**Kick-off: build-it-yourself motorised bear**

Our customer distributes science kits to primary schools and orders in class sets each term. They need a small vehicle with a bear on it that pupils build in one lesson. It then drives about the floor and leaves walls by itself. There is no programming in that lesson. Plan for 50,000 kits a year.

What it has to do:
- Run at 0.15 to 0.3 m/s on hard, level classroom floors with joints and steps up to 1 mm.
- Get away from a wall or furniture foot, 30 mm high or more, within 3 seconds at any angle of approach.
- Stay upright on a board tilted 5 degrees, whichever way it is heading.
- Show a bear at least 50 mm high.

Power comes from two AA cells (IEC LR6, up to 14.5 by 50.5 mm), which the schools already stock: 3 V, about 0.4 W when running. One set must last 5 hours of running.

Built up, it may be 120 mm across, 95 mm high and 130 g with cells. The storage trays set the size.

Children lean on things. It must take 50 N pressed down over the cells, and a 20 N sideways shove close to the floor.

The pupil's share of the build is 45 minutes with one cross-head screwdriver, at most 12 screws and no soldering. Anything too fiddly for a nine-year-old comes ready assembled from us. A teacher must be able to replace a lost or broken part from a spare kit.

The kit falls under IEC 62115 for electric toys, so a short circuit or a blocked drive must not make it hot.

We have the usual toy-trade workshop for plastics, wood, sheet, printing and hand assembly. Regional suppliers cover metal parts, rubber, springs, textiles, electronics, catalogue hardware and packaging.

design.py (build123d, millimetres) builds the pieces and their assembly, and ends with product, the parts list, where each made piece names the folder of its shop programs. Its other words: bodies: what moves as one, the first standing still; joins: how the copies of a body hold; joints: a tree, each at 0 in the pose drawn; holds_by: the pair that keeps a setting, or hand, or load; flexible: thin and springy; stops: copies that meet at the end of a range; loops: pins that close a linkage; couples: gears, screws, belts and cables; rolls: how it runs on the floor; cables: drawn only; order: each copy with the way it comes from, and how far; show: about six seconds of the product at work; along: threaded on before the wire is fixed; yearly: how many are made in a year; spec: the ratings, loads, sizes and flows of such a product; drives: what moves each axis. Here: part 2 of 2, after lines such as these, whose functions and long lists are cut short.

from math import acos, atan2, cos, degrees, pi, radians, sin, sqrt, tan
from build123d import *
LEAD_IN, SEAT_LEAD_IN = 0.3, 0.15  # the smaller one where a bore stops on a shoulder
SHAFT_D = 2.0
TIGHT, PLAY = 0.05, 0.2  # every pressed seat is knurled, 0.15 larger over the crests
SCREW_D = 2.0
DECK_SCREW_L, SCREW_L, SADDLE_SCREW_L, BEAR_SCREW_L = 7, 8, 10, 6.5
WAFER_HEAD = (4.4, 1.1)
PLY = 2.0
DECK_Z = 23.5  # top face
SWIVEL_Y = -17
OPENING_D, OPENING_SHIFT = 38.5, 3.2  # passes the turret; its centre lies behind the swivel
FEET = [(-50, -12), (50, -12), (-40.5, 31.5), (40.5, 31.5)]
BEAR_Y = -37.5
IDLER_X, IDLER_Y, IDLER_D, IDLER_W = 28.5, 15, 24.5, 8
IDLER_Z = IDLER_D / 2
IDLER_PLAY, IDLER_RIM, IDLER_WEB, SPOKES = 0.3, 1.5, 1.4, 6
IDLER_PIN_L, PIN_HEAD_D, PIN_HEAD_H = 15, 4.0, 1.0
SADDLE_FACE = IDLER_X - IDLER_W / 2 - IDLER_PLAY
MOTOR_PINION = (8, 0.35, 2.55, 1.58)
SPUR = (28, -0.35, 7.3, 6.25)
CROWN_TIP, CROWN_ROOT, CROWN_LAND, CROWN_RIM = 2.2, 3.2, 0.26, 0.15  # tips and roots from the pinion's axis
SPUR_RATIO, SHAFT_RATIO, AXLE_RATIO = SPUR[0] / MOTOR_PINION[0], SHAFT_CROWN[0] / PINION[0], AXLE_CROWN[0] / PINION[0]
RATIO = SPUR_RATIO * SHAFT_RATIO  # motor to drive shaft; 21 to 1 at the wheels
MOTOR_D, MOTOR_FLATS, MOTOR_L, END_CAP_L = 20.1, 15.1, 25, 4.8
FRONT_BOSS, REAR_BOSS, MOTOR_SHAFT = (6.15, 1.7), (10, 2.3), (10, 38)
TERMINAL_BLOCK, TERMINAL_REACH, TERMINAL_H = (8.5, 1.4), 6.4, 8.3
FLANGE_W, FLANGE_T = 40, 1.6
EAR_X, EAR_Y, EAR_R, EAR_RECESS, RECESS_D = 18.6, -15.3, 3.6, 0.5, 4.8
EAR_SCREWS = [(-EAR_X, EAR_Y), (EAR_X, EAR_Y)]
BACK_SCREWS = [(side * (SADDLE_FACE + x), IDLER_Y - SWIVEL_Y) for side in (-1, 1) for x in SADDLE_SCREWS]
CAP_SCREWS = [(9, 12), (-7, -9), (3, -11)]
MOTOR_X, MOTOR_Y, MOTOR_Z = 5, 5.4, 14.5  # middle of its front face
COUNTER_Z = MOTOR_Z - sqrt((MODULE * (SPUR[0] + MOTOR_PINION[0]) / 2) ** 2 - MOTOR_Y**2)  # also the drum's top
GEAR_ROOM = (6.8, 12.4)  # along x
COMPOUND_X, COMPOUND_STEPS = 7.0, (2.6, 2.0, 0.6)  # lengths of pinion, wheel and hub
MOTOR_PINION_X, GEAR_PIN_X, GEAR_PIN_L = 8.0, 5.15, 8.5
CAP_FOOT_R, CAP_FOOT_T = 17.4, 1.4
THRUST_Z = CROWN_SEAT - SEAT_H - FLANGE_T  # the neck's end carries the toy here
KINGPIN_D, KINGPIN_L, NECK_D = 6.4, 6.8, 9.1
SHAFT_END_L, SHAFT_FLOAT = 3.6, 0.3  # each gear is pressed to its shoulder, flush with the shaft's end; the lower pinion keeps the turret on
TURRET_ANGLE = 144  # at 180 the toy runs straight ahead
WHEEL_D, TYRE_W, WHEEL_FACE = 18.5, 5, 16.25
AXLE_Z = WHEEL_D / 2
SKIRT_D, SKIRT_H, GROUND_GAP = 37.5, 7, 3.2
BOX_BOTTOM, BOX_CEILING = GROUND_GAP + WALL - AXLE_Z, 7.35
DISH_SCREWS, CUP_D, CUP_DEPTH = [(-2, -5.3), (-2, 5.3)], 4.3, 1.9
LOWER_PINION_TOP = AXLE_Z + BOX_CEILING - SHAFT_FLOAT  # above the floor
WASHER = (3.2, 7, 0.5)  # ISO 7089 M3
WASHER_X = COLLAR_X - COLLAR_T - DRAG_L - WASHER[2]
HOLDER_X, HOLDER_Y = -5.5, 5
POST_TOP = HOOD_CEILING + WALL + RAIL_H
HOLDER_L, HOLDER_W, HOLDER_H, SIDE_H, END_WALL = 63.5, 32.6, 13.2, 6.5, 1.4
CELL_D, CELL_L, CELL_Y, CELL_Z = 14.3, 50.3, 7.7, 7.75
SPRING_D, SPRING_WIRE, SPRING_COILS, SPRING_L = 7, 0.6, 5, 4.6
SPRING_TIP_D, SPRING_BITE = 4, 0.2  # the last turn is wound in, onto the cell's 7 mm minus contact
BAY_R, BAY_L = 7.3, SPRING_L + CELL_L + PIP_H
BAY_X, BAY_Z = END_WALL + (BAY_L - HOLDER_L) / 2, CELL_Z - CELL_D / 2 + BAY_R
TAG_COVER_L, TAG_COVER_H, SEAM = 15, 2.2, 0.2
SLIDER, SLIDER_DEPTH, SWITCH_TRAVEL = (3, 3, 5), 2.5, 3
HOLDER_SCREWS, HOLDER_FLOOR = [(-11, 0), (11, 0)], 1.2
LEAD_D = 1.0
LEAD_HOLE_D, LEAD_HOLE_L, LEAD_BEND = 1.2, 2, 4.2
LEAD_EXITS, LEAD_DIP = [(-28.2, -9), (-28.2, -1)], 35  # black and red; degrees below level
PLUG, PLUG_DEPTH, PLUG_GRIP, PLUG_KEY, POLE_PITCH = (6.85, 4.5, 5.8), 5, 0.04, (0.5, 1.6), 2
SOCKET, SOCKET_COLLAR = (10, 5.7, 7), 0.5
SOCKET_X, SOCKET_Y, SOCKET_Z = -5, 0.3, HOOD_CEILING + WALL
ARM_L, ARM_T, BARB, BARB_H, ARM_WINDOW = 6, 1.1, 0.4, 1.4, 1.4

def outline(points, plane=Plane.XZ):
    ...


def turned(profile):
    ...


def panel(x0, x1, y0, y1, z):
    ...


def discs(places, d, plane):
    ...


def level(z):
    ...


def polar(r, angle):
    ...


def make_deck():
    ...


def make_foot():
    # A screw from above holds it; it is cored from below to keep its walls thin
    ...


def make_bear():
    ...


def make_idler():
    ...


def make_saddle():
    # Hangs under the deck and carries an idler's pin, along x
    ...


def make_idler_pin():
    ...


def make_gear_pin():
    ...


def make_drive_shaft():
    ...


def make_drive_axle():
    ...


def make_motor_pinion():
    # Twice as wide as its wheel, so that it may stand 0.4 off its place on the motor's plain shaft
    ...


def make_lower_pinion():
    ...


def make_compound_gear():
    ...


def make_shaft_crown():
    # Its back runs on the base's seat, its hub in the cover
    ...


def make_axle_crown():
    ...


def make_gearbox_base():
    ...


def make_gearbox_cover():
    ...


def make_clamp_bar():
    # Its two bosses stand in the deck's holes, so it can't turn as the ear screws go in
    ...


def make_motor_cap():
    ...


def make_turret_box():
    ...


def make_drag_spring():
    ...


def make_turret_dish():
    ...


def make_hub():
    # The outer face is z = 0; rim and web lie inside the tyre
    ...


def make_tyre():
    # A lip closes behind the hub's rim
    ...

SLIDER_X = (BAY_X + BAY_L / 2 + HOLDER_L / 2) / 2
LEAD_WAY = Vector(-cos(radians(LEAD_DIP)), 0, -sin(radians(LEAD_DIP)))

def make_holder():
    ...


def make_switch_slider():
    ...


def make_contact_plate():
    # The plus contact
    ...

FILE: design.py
def make_spring():
    steps, wire = 12, SPRING_WIRE / 2
    turns = [k / steps for k in range(SPRING_COILS * steps + 1)]
    radius = lambda turn: SPRING_D / 2 - wire - max(turn + 1 - SPRING_COILS, 0) * (SPRING_D - SPRING_TIP_D) / 2
    with BuildPart() as spring:
        with BuildLine() as coil:
            Spline(*[(*polar(radius(turn), 2 * pi * turn), wire + (SPRING_L + SPRING_BITE - SPRING_WIRE) * turn / SPRING_COILS) for turn in turns])
        sweep(discs([(0, 0)], SPRING_WIRE, Plane(coil.line @ 0, z_dir=coil.line % 0)), coil.line, is_frenet=True)
    return spring.part


def pole_holes(x):
    return discs([(0, -POLE_PITCH / 2), (0, POLE_PITCH / 2)], LEAD_HOLE_D, Plane.YZ.offset(x))


def make_plug():
    # Its nose is x = 0; a rib keys it
    length, width, _ = PLUG
    with BuildPart() as plug:
        Box(*PLUG, align=(Align.MIN, Align.CENTER, Align.CENTER))
        chamfer(plug.faces().sort_by(Axis.X)[0].edges(), LEAD_IN)
        with Locations((length, -width / 2, 0)):
            Box(length - 1, *PLUG_KEY, align=(Align.MAX, Align.MAX, Align.CENTER))
        extrude(pole_holes(length), amount=-LEAD_HOLE_L, mode=Mode.SUBTRACT)
    return plug.part


def make_socket():
    # Its mouth faces +x; collars at both ends keep it between the arms
    length, width, height = SOCKET
    collar = (length - ARM_L - PLAY) / 2
    with BuildPart() as socket:
        Box(*SOCKET)
        with Locations(((collar - length) / 2, 0), ((length - collar) / 2, 0)):
            Box(collar, width + 2 * SOCKET_COLLAR, height)
        with Locations((length / 2, 0)):
            Box(PLUG_DEPTH, PLUG[1] - PLUG_GRIP, PLUG[2] - PLUG_GRIP, align=(Align.MAX, Align.CENTER, Align.CENTER), mode=Mode.SUBTRACT)
            Box(PLUG_DEPTH, width / 2, PLUG_KEY[1] + PLAY, align=(Align.MAX, Align.MAX, Align.CENTER), mode=Mode.SUBTRACT)
        extrude(pole_holes(-length / 2), amount=LEAD_HOLE_L, mode=Mode.SUBTRACT)
    return socket.part


def motor_outline(z):
    with BuildSketch(level(z)) as sketch:
        Circle(MOTOR_D / 2)
        Rectangle(MOTOR_D + 1, MOTOR_FLATS, mode=Mode.INTERSECT)
    return sketch.sketch


def make_motor_can():
    back = END_CAP_L - MOTOR_L
    with BuildPart() as can:
        extrude(motor_outline(back), amount=-back)
        fillet(can.edges().group_by(Axis.Z)[-1], 0.6)
        extrude(discs([(0, 0)], FRONT_BOSS[0], Plane.XY), amount=FRONT_BOSS[1])
        extrude(discs([(0, 0)], 13.2, level(back)), amount=-back - 1, mode=Mode.SUBTRACT)  # the bore between the magnets
        Hole(SHAFT_D / 2 + 0.03)
    return can.part


def make_motor_end_cap():
    width, height = TERMINAL_BLOCK
    with BuildPart() as cap:
        extrude(motor_outline(-MOTOR_L), amount=END_CAP_L)
        fillet(cap.edges().group_by(Axis.Z)[0], 1.2)
        with BuildSketch(level(-MOTOR_L)):
            Circle(REAR_BOSS[0] / 2)
            with Locations((0, 4 - MOTOR_FLATS / 2)):
                Rectangle(12, 4, align=(Align.CENTER, Align.MAX), mode=Mode.SUBTRACT)
        extrude(amount=-REAR_BOSS[1])
        fillet(cap.edges().group_by(Axis.Z)[0], 0.8)
        extrude(panel(-width / 2, width / 2, 5, MOTOR_FLATS / 2 + height, 0.3 - MOTOR_L), amount=END_CAP_L - 0.3)
        extrude(panel(-TERMINAL_REACH, TERMINAL_REACH, TERMINAL_H - 0.15, TERMINAL_H + 0.15, 1.5 - MOTOR_L), amount=2)  # solder tags
        Hole(SHAFT_D / 2 + 0.03)
    return cap.part


def make_motor_armature():
    r, (tip, length) = SHAFT_D / 2, MOTOR_SHAFT
    with BuildPart() as armature:
        with BuildSketch(level(-13)):  # three poles
            Circle(6.3)
            with PolarLocations(6.3, 3):
                Rectangle(3.4, 1.6, mode=Mode.SUBTRACT)
        extrude(amount=8)
        revolve(outline([(0, tip - length), (r, tip - length), (r, -20), (2, -20), (2, -15.5), (4.4, -15.5), (4.4, -2.5), (2, -2.5), (2, -1.2), (r, -1.2),
                         (r, tip - 0.2), (r - 0.2, tip), (0, tip)]), Axis.Z)
    return armature.part


def make_cell():
    r = CELL_D / 2
    return turned([(0, 0), (r - 0.4, 0), (r, 0.5), (r, CELL_L - 1.7), (r - 0.4, CELL_L - 1.2), (2.55, CELL_L - 1.2), (2.55, CELL_L), (0, CELL_L)])


def pan_screw(profile):
    with BuildPart() as screw:
        revolve(outline(profile), Axis.Z)
        with BuildSketch(level(profile[-1][1])):
            Rectangle(2.2, 0.5)
            Rectangle(0.5, 2.2)
        extrude(amount=-0.9, mode=Mode.SUBTRACT)
    return screw.part


def make_tapping_screw(length):
    r = SCREW_D / 2
    return pan_screw([(0, -length), (0.2, -length), (r, 1.6 - length), (r, 0), (1.9, 0), (1.9, 0.96), (1.7, 1.4), (1.3, 1.66), (0, 1.66)])


def make_deck_screw():
    r, head, high = SCREW_D / 2, WAFER_HEAD[0] / 2, WAFER_HEAD[1]
    return pan_screw([(0, -DECK_SCREW_L), (r - 0.25, -DECK_SCREW_L), (r, 0.25 - DECK_SCREW_L), (r, 0), (head, 0), (head, high / 2), (head - 0.6, high), (0, high)])


def make_ring(size):
    bore, outside, length = size
    return turned([(bore / 2, 0), (outside / 2, 0), (outside / 2, length), (bore / 2, length)])


# Places
UNIT = Pos(0, SWIVEL_Y, DECK_Z)
TURRET = Pos(0, SWIVEL_Y, AXLE_Z) * Rot(0, 0, TURRET_ANGLE)
HOLDER = Pos(HOLDER_X, HOLDER_Y, DECK_Z + POST_TOP)
SOCKET_PLACE = UNIT * Pos(SOCKET_X, SOCKET_Y, SOCKET_Z + SOCKET[2] / 2)
PLUG_PLACE = SOCKET_PLACE * Pos(SOCKET[0] / 2 - PLUG_DEPTH, 0)
ALONG_X, AGAINST_X, DOWN = Rot(0, 90, 0), Rot(0, -90, 0), Rot(180, 0, 0)
FACING = {1: Location(Plane.YZ), -1: Rot(0, 0, 180) * Location(Plane.YZ)}  # z along +x or -x, y up
MOTOR = UNIT * Pos(MOTOR_X, MOTOR_Y, MOTOR_Z) * FACING[1]
SIDES = [Pos(0, IDLER_Y) * Rot(0, 0, turn) for turn in (180, 0)]
WHEELS = [TURRET * Rot(0, 0, turn) * Pos(WHEEL_FACE, 0) * ALONG_X for turn in (0, 180)]
BAYS = [HOLDER * Pos(BAY_X + end * BAY_L / 2, end * CELL_Y, CELL_Z) * FACING[-end] for end in (-1, 1)]  # z runs from a bay's minus end to its plus end

# Each gear is turned so that its teeth stand in its mate's gaps
CENTRE_LINE = degrees(atan2(MOTOR_Y, COUNTER_Z - MOTOR_Z))
MOTOR_PINION_TURN = CENTRE_LINE + 180 + (CENTRE_LINE * SPUR[0] / 360 % 1 + 0.5) * 360 / MOTOR_PINION[0]

if __name__ == "__main__":
    idler, saddle, idler_pin, hub, tyre = make_idler(), make_saddle(), make_idler_pin(), make_hub(), make_tyre()
    plate, spring, cell, foot = make_contact_plate(), make_spring(), make_cell(), make_foot()
    deck_screw, screw, saddle_screw = make_deck_screw(), make_tapping_screw(SCREW_L), make_tapping_screw(SADDLE_SCREW_L)
    assembly = Compound(children=[
        Pos(0, 0, DECK_Z - PLY) * make_deck(),  # Deck-1
        Pos(0, BEAR_Y + PLY / 2, DECK_Z) * Rot(90, 0, 0) * make_bear(),  # Bear-1
        *[Pos(x, y, DECK_Z - PLY) * foot for x, y in FEET],  # Foot
        *[side * Pos(SADDLE_FACE, 0, DECK_Z - PLY) * saddle for side in SIDES],  # Saddle
        *[side * Pos(IDLER_X, 0, IDLER_Z) * ALONG_X * idler for side in SIDES],  # Idler
        *[side * Pos(IDLER_X + IDLER_W / 2 + IDLER_PLAY - IDLER_PIN_L, 0, IDLER_Z) * ALONG_X * idler_pin for side in SIDES],  # Idler pin
        UNIT * make_gearbox_base(),  # Gearbox base-1
        UNIT * make_gearbox_cover(),  # Gearbox cover-1
        UNIT * Pos(0, EAR_Y, -PLY) * make_clamp_bar(),  # Clamp bar-1
        UNIT * make_motor_cap(),  # Motor cap-1
        MOTOR * make_motor_can(),  # Motor can-1
        MOTOR * make_motor_end_cap(),  # Motor end cap-1
        MOTOR * make_motor_armature(),  # Motor armature-1
        UNIT * Pos(MOTOR_PINION_X, MOTOR_Y, MOTOR_Z) * ALONG_X * Rot(0, 0, MOTOR_PINION_TURN) * make_motor_pinion(),  # Motor pinion-1
        UNIT * Pos(GEAR_PIN_X, 0, COUNTER_Z) * ALONG_X * make_gear_pin(),  # Gear pin-1
        UNIT * Pos(COMPOUND_X, 0, COUNTER_Z) * ALONG_X * make_compound_gear(),  # Compound gear-1
        UNIT * Pos(0, 0, COUNTER_Z - CROWN_ROOT) * make_shaft_crown(),  # Shaft crown-1
        Pos(0, SWIVEL_Y, LOWER_PINION_TOP - SHAFT_END_L) * make_drive_shaft(),  # Drive shaft-1
        TURRET * Pos(0, 0, LOWER_PINION_TOP - AXLE_Z) * DOWN * make_lower_pinion(),  # Lower pinion-1
        TURRET * make_turret_box(),  # Turret box-1
        TURRET * make_turret_dish(),  # Turret dish-1
        TURRET * Pos(-WHEEL_FACE, 0) * ALONG_X * make_drive_axle(),  # Drive axle-1
        TURRET * Pos(CROWN_ROOT, 0) * AGAINST_X * make_axle_crown(),  # Axle crown-1
        TURRET * Pos(WASHER_X + WASHER[2], 0) * ALONG_X * make_drag_spring(),  # Drag spring-1
        TURRET * Pos(WASHER_X, 0) * ALONG_X * make_ring(WASHER),  # Thrust washer-1
        *[place * hub for place in WHEELS],  # Hub
        *[place * tyre for place in WHEELS],  # Tyre
        HOLDER * make_holder(),  # Cell holder-1
        *[bay * Pos(0, 0, BAY_L) * DOWN * plate for bay in BAYS],  # Contact plate
        *[bay * spring for bay in BAYS],  # Cell spring
        *[bay * Pos(0, 0, SPRING_L) * cell for bay in BAYS],  # Cell
        HOLDER * Pos(SLIDER_X, -SWITCH_TRAVEL / 2, HOLDER_H - SLIDER_DEPTH) * make_switch_slider(),  # Switch slider-1
        SOCKET_PLACE * make_socket(),  # Socket-1
        PLUG_PLACE * make_plug(),  # Plug-1
        *[UNIT * Pos(x, y, 2 * FLANGE_T - EAR_RECESS) * deck_screw for x, y in EAR_SCREWS],  # Deck screw
        *[UNIT * Pos(x, y, COUNTER_Z + CAP_FOOT_T) * screw for x, y in CAP_SCREWS],  # Cap screw
        *[TURRET * Pos(x, y, GROUND_GAP - AXLE_Z + CUP_DEPTH) * DOWN * screw for x, y in DISH_SCREWS],  # Dish screw
        *[UNIT * Pos(x, y, 2 * FLANGE_T) * saddle_screw for x, y in BACK_SCREWS],  # Saddle screw
        *[HOLDER * Pos(x, y, HOLDER_FLOOR) * screw for x, y in HOLDER_SCREWS],  # Holder screw
        Pos(0, BEAR_Y, DECK_Z - PLY) * DOWN * make_tapping_screw(BEAR_SCREW_L),  # Bear screw-1
        *[Pos(x, y, DECK_Z) * screw for x, y in FEET],  # Foot screw
    ])


def made(name, material, finish, **more):
    return {name: {"folder": name.lower().replace(" ", "_"), "material": material, "finish": finish, **more}}


def copies(name, count):
    return [f"{name}-{k + 1}" for k in range(count)]


def put(names, way, travel):
    return {"put": [names] if isinstance(names, str) else names, "from": way, "travel": travel}


def point(place, x=0, y=0, z=0):
    return list((place * Pos(x, y, z)).position)


def holder_lead(x, y):
    """A lead's points and headings in its hole under the holder."""
    return [(point(HOLDER, *(Vector(x, y, -TAG_COVER_H) + LEAD_WAY * along)), list(LEAD_WAY)) for along in (-LEAD_HOLE_L, 1)]


def u_turn(side):
    """A lead's half turn over the motor cap, into the plug's lower (-1) or upper (1) pole."""
    headings = [radians(angle) for angle in range(0, 180, 45)]
    return [(point(PLUG_PLACE, PLUG[0] + 0.5 + LEAD_BEND * sin(a), -LEAD_BEND * (1 + cos(a)), side * POLE_PITCH / 2), [cos(a), sin(a), 0]) for a in headings]


def pole(place, start, end, side):
    """A lead's points and headings in the hole of the plug's or the socket's lower (-1) or upper (1) pole."""
    return [(point(place, x, 0, side * POLE_PITCH / 2), LEFT) for x in (start, end)]


X, Y, Z, LEFT, BELOW = [1, 0, 0], [0, 1, 0], [0, 0, 1], [-1, 0, 0], [0, 0, -1]
AXLE, AXLE_BACK = ([way * cos(radians(TURRET_ANGLE)), way * sin(radians(TURRET_ANGLE)), 0] for way in (1, -1))
MOTOR_NAME = "brushed DC motor 130, 3 V 0.13 A, 4100 rpm, knurled shaft"
MOTOR_RPM, MOTOR_RATED, MOTOR_STALL, EFFICIENCY = 4100, 0.00053, 0.00206, 0.75  # N m at the motor; with the axle's drag it runs at 4700 rpm, the toy at 0.22 m/s
HOLDER_NAME = "open cell holder 2 x AA, 3 V, tags covered, with a detented slide switch (3 N) and a 0.5 A PTC fuse in the link between the cells, 110 mm leads"
INTO_PLUG, OUT_OF_SOCKET = (PLUG[0] + 0.5, PLUG[0] - LEAD_HOLE_L), (LEAD_HOLE_L - SOCKET[0] / 2, -0.5 - SOCKET[0] / 2)
BLACK_LEAD = [*holder_lead(*LEAD_EXITS[0]), ([-42.8, -5.5, 40.2], [-0.86, -0.25, -0.45]), ([-50.7, -9, 36.2], [-0.72, -0.52, -0.46]), ([-54.5, -15, 32.6], [-0.05, -0.92, -0.38]),
              ([-50.9, -21, 31.5], [0.85, -0.5, 0.12]), ([-38.2, -24, 35.5], [0.92, -0.12, 0.37]), ([-24.4, -25, 41.3], [0.92, 0, 0.39]), ([-10, -25, 46.8], [0.95, 0, 0.3]),
              *u_turn(-1), *pole(PLUG_PLACE, *INTO_PLUG, -1)]
RED_LEAD = [*holder_lead(*LEAD_EXITS[1]), ([-39.7, 4, 40.1], [-0.85, -0.03, -0.52]), ([-45.8, 3, 37.6], [-0.9, -0.33, -0.27]), ([-51.4, -5, 37.4], [0, -1, 0.05]),
            ([-47.3, -15, 38], [0.62, -0.78, 0.07]), ([-36.7, -23.5, 39.5], [0.88, -0.44, 0.17]), ([-24.3, -27, 42.4], [0.94, -0.05, 0.33]), ([-10, -26, 48.3], [0.94, 0.08, 0.34]),
            *u_turn(1), *pole(PLUG_PLACE, *INTO_PLUG, 1)]
BLACK_TAIL = [*pole(SOCKET_PLACE, *OUT_OF_SOCKET, -1), ([-17.5, -16.7, 48.6], [-0.97, 0, -0.25]), ([-20.3, -15.5, 47.6], [-0.67, 0.67, -0.33]),
              ([-21.7, -12.3, 46.5], [-0.08, 0.98, -0.17]), ([-21.7, -8.8, 46.3], Y), ([-20.8, -6.5, 46.3], [0.71, 0.71, 0]),
              (point(MOTOR, TERMINAL_REACH - 0.4, TERMINAL_H, 1.5 - MOTOR_L), X)]
RED_TAIL = [*pole(SOCKET_PLACE, *OUT_OF_SOCKET, 1), ([-13.3, -17.3, 51.1], [-0.94, -0.3, -0.15]), (point(MOTOR, -TERMINAL_REACH, TERMINAL_H + 0.2, 2.5 - MOTOR_L), BELOW)]
SWING, RUN = 540 - TURRET_ANGLE, 1800  # degrees of the drive shaft
BLACK, STEEL = "#1b1d21 plastic", "cold-heading steel C10C"

product = {
    "name": "Bump-and-go bear",
    "yearly": 50000,
    "pieces": {
        **made("Deck", "plywood", "#2f9a4c paint"),
        **made("Bear", "plywood", "#6e3d33 paint"),
        **made("Foot", "ABS", BLACK),
        **made("Saddle", "ABS", BLACK),
        **made("Idler", "PP", BLACK),
        **made("Idler pin", STEEL, "nickel"),
        **made("Gearbox base", "ABS", BLACK),
        **made("Gearbox cover", "ABS", BLACK),
        **made("Clamp bar", "ABS", BLACK),
        **made("Motor cap", "ABS", BLACK),
        **made("Motor pinion", "PA6", "white plastic"),
        **made("Gear pin", STEEL, "nickel"),
        **made("Compound gear", "acetal (POM)", "white plastic"),
        **made("Shaft crown", "PA6", "white plastic"),
        **made("Drive shaft", STEEL, "nickel"),
        **made("Lower pinion", "acetal (POM)", "white plastic"),
        **made("Turret box", "acetal (POM)", BLACK),
        **made("Turret dish", "ABS", BLACK),
        **made("Drive axle", STEEL, "nickel"),
        **made("Axle crown", "PA6", "white plastic"),
        **made("Drag spring", "stainless steel 304", "steel"),
        **made("Hub", "PP", "#7a4642 plastic"),
        **made("Tyre", "TPE", "black rubber"),
        "Motor can": {"bought": MOTOR_NAME, "material": "steel", "finish": "zinc steel", "grams": 10},
        "Motor end cap": {"bought": MOTOR_NAME, "material": "PA6", "finish": "#d9dcd2 plastic", "grams": 1.5},
        "Motor armature": {"bought": MOTOR_NAME, "material": "steel", "finish": "steel", "grams": 5.5},
        "Cell holder": {"bought": HOLDER_NAME, "material": "PP", "finish": BLACK, "grams": 7},
        "Contact plate": {"bought": HOLDER_NAME, "material": "steel", "finish": "nickel", "grams": 0.15},
        "Cell spring": {"bought": HOLDER_NAME, "material": "spring steel", "finish": "nickel", "grams": 0.2, "flexible": True},
        "Switch slider": {"bought": HOLDER_NAME, "material": "acetal (POM)", "finish": BLACK, "grams": 0.1},
        "Cell": {"bought": "CELL AA", "finish": "#d9c21c paint", "grams": 23},
        "Plug": {"bought": "JST PH plug, 2 poles, 2 A, crimped on the holder's leads", "material": "PA6", "finish": "white plastic", "grams": 0.1},
        "Socket": {"bought": "JST PH in-line socket, 2 poles, 2 A, crimped on the motor's leads", "material": "PA6", "finish": "white plastic", "grams": 0.3},
        "Thrust washer": {"bought": "ISO7089 M3"},
        "Deck screw": {"bought": f"wafer-head tapping screw 2 x {DECK_SCREW_L}, flat end, cross recess", "material": "steel", "finish": "nickel", "grams": 0.2,
                       "threads": [{"male": True, "d": SCREW_D, "pitch": -0.6, "from": [0, 0, 0], "to": [0, 0, -DECK_SCREW_L]}]},
        "Cap screw": {"bought": f"TAPPING 2x{SCREW_L}"},
        "Dish screw": {"bought": f"TAPPING 2x{SCREW_L}"},
        "Saddle screw": {"bought": f"TAPPING 2x{SADDLE_SCREW_L}"},
        "Holder screw": {"bought": f"TAPPING 2x{SCREW_L}"},
        "Bear screw": {"bought": f"TAPPING 2x{BEAR_SCREW_L}"},
        "Foot screw": {"bought": f"TAPPING 2x{SCREW_L}"},
    },
    "bodies": {
        "deck": ["Deck-1"],
        "turret": ["Turret box-1", "Turret dish-1", *copies("Dish screw", 2)],
        "drive wheels": ["Drive axle-1", "Axle crown-1", "Drag spring-1", "Thrust washer-1", *copies("Hub", 2), *copies("Tyre", 2)],
        "drive shaft": ["Drive shaft-1", "Shaft crown-1", "Lower pinion-1"],
        "compound gear": ["Compound gear-1"],
        "rotor": ["Motor armature-1", "Motor pinion-1"],
        "left idler": ["Idler-1"],
        "right idler": ["Idler-2"],
        "switch slider": ["Switch slider-1"],
    },
    "joins": [
        ["Idler pin-1", "Saddle-1", "press"], ["Idler pin-2", "Saddle-2", "press"],
        ["Motor pinion-1", "Motor armature-1", "press"],
        ["Shaft crown-1", "Drive shaft-1", "press"], ["Lower pinion-1", "Drive shaft-1", "press"],
        ["Axle crown-1", "Drive axle-1", "press"], ["Hub-1", "Drive axle-1", "press"], ["Hub-2", "Drive axle-1", "press"],
        ["Tyre-1", "Hub-1", "snap"], ["Tyre-2", "Hub-2", "snap"],
        ["Socket-1", "Motor cap-1", "snap"], ["Plug-1", "Socket-1", "press"],
        ["Cell-1", "Cell holder-1", "snap"], ["Cell-2", "Cell holder-1", "snap"],
    ],
    "joints": [
        # Teeth, kingpin and drive shaft run in silicone grease. The bores in ABS turn at 490 rpm at most, with a pv under 0.03 MPa m/s.
        # The last gear stage is a differential. The turret turns on the drive shaft and on the base's kingpin (the loop), and the swivel's angle counts
        # from the shaft: with the wheels stalled it stays, and the turret swings; in a straight run it undoes the shaft's turn, and the wheels roll.
        # The shaft turns anticlockwise from above. The axle's drag gives it 1.8 mN m to swing the turret with, and at a wall the tyres' slip adds 3.0.
        {"name": "shaft", "type": "hinge", "on": "deck", "moves": "drive shaft", "at": point(UNIT, z=THRUST_Z), "axis": Z},
        {"name": "swivel", "type": "hinge", "on": "drive shaft", "moves": "turret", "at": point(TURRET, z=BOX_CEILING + 0.4), "axis": Z, "holds_by": "load"},
        {"name": "axle", "type": "hinge", "on": "turret", "moves": "drive wheels", "at": point(TURRET), "axis": AXLE},
        {"name": "countershaft", "type": "hinge", "on": "deck", "moves": "compound gear", "at": point(UNIT, sum(GEAR_ROOM) / 2, 0, COUNTER_Z), "axis": X},
        {"name": "motor", "type": "hinge", "on": "deck", "moves": "rotor", "at": point(MOTOR), "axis": X},
        {"name": "left idler", "type": "hinge", "on": "deck", "moves": "left idler", "at": [-IDLER_X, IDLER_Y, IDLER_Z], "axis": X},
        {"name": "right idler", "type": "hinge", "on": "deck", "moves": "right idler", "at": [IDLER_X, IDLER_Y, IDLER_Z], "axis": X},
        {"name": "switch", "type": "slide", "on": "deck", "moves": "switch slider", "at": point(HOLDER, SLIDER_X, 0, HOLDER_H - SLIDER_DEPTH / 2), "axis": Y,
         "range": [0, SWITCH_TRAVEL], "holds_by": ["Switch slider-1", "Cell holder-1"]},
    ],
    "loops": [{"between": ["deck", "turret"], "at": point(UNIT, z=THRUST_Z - KINGPIN_L / 2), "axis": Z}],
    "stops": [{"joint": "switch", "at": at, "between": ["Switch slider-1", "Cell holder-1"]} for at in (0, SWITCH_TRAVEL)],
    "couples": [
        {"follows": "axle", "drive": "swivel", "ratio": 1 / AXLE_RATIO, "between": ["Axle crown-1", "Lower pinion-1"]},
        {"follows": "countershaft", "drive": "shaft", "ratio": SHAFT_RATIO, "between": ["Compound gear-1", "Shaft crown-1"]},
        {"follows": "motor", "drive": "countershaft", "ratio": -SPUR_RATIO, "between": ["Motor pinion-1", "Compound gear-1"]},
    ],
    "drives": [{"joint": "shaft", "by": ["Motor can-1", "Motor armature-1"], "rated": round(MOTOR_RATED * RATIO * EFFICIENCY, 4),
                "peak": round(MOTOR_STALL * RATIO * EFFICIENCY, 4), "speed": round(MOTOR_RPM * 6 / RATIO), "brake": False}],
    # The tyres drive the toy whichever way the turret points; the way that is listed is the run straight ahead
    "rolls": {"along": [0, -1, 0], "wheels": [["axle", "Tyre-1"], ["axle", "Tyre-2"], ["left idler", "Idler-1"], ["right idler", "Idler-2"]], "driven_by": "axle"},
    # One rail: two AA cells in series, 3 V, 0.13 A at the rated load and 0.36 A stalled. The holder's switch, the only stop, and its fuse lie in the link between
    # the cells, so every short across the pack passes both. Plus runs from the rear cell by the red lead, plug and socket to the motor, and back by the black
    # lead to the front cell. There is no driver, brake, encoder or sensor. Holder and motor come with their leads and connectors on: nothing is soldered.
    "cables": [{"d": LEAD_D, "finish": f"{colour} plastic", "through": [["deck", at, way] for at, way in lead]}
               for colour, lead in (("black", BLACK_LEAD), ("red", RED_LEAD), ("black", BLACK_TAIL), ("red", RED_TAIL))],
    "order": [
        {"group": "wheel set", "steps": [
            {"put": ["Drive axle-1"]}, put("Axle crown-1", AXLE, 20), put("Drag spring-1", AXLE_BACK, 22), put("Thrust washer-1", AXLE_BACK, 14),
            put("Hub-1", AXLE, 10), put("Hub-2", AXLE_BACK, 10), put("Tyre-1", AXLE, 10), put("Tyre-2", AXLE_BACK, 10)]},
        {"group": "spindle", "steps": [{"put": ["Drive shaft-1"]}, put("Shaft crown-1", Z, 8)]},
        {"group": "countershaft", "steps": [{"put": ["Compound gear-1"]}, put("Gear pin-1", X, 12)]},
        {"group": "motor", "steps": [{"put": ["Motor can-1", "Motor end cap-1", "Motor armature-1"]}, put("Motor pinion-1", X, 10)]},
        # The lower pinion is pressed on before the cover is there, with an anvil on the shaft's upper end
        {"group": "drive unit", "steps": [
            {"put": ["Gearbox base-1"]}, put("@spindle", Z, 22), put("Turret box-1", BELOW, 15), put("Lower pinion-1", BELOW, 15),
            put("@wheel set", BELOW, 20), put("Turret dish-1", BELOW, 15), put(copies("Dish screw", 2), BELOW, 12),
            put("Gearbox cover-1", Z, 12), put("@countershaft", Z, 26),
            {"put": ["@motor"], "path": [[0, 2 * sin(radians(CENTRE_LINE)), -2 * cos(radians(CENTRE_LINE))], [0, 0, 20]]},
            put("Motor cap-1", Z, 22), put(copies("Cap screw", 3), Z, 32), put("Socket-1", Z, 12)]},
        *[{"group": f"idler set {k}", "steps": [{"put": [f"Saddle-{k}"]}, put(f"Idler-{k}", way, 10), put(f"Idler pin-{k}", way, 18)]} for k, way in ((1, LEFT), (2, X))],
        # The deck comes with its feet on; the pupil starts with the drive unit
        {"put": ["Deck-1"]}, put(copies("Foot", 4), BELOW, 10), put(copies("Foot screw", 4), Z, 12),
        {"put": ["@drive unit"], "path": [[0, 0, PLY + 0.3], [0, OPENING_SHIFT, 0], [0, 0, 30]]},
        {"put": ["Clamp bar-1"], "path": [[0, 0, -PLY], [0, -22, 0]]}, put(copies("Deck screw", 2), Z, 36),
        put("@idler set 1", BELOW, 26), put("@idler set 2", BELOW, 26), put(copies("Saddle screw", 4), Z, 40),
        put(["Cell holder-1", *copies("Contact plate", 2), *copies("Cell spring", 2), "Switch slider-1"], Z, 15), put(copies("Holder screw", 2), Z, 25), put("Plug-1", X, 35),
        put("Bear-1", Z, 45), put("Bear screw-1", BELOW, 9),
        *[{"put": [cell], "path": [[0, way * 1.25, 5.5], [0, 0, 30]]} for cell, way in (("Cell-1", 1), ("Cell-2", -1))],  # each rolls in under its lips
    ],
    "show": [{"move": {"shaft": SWING}, "seconds": 1.4, "steady": True},
             {"move": {"shaft": SWING + RUN, "swivel": -RUN}, "seconds": 3, "steady": True},
             {"move": {"shaft": SWING + RUN + 180}, "seconds": 1, "steady": True},
             {"move": {"switch": SWITCH_TRAVEL}, "seconds": 0.6}],
    "spec": {"grams": 123, "volts": 3, "watts": 0.4,
             "loads": [{"on": "Cell holder-1", "newtons": 50, "way": BELOW}, {"on": "Turret dish-1", "newtons": 20, "way": AXLE_BACK}]},
}
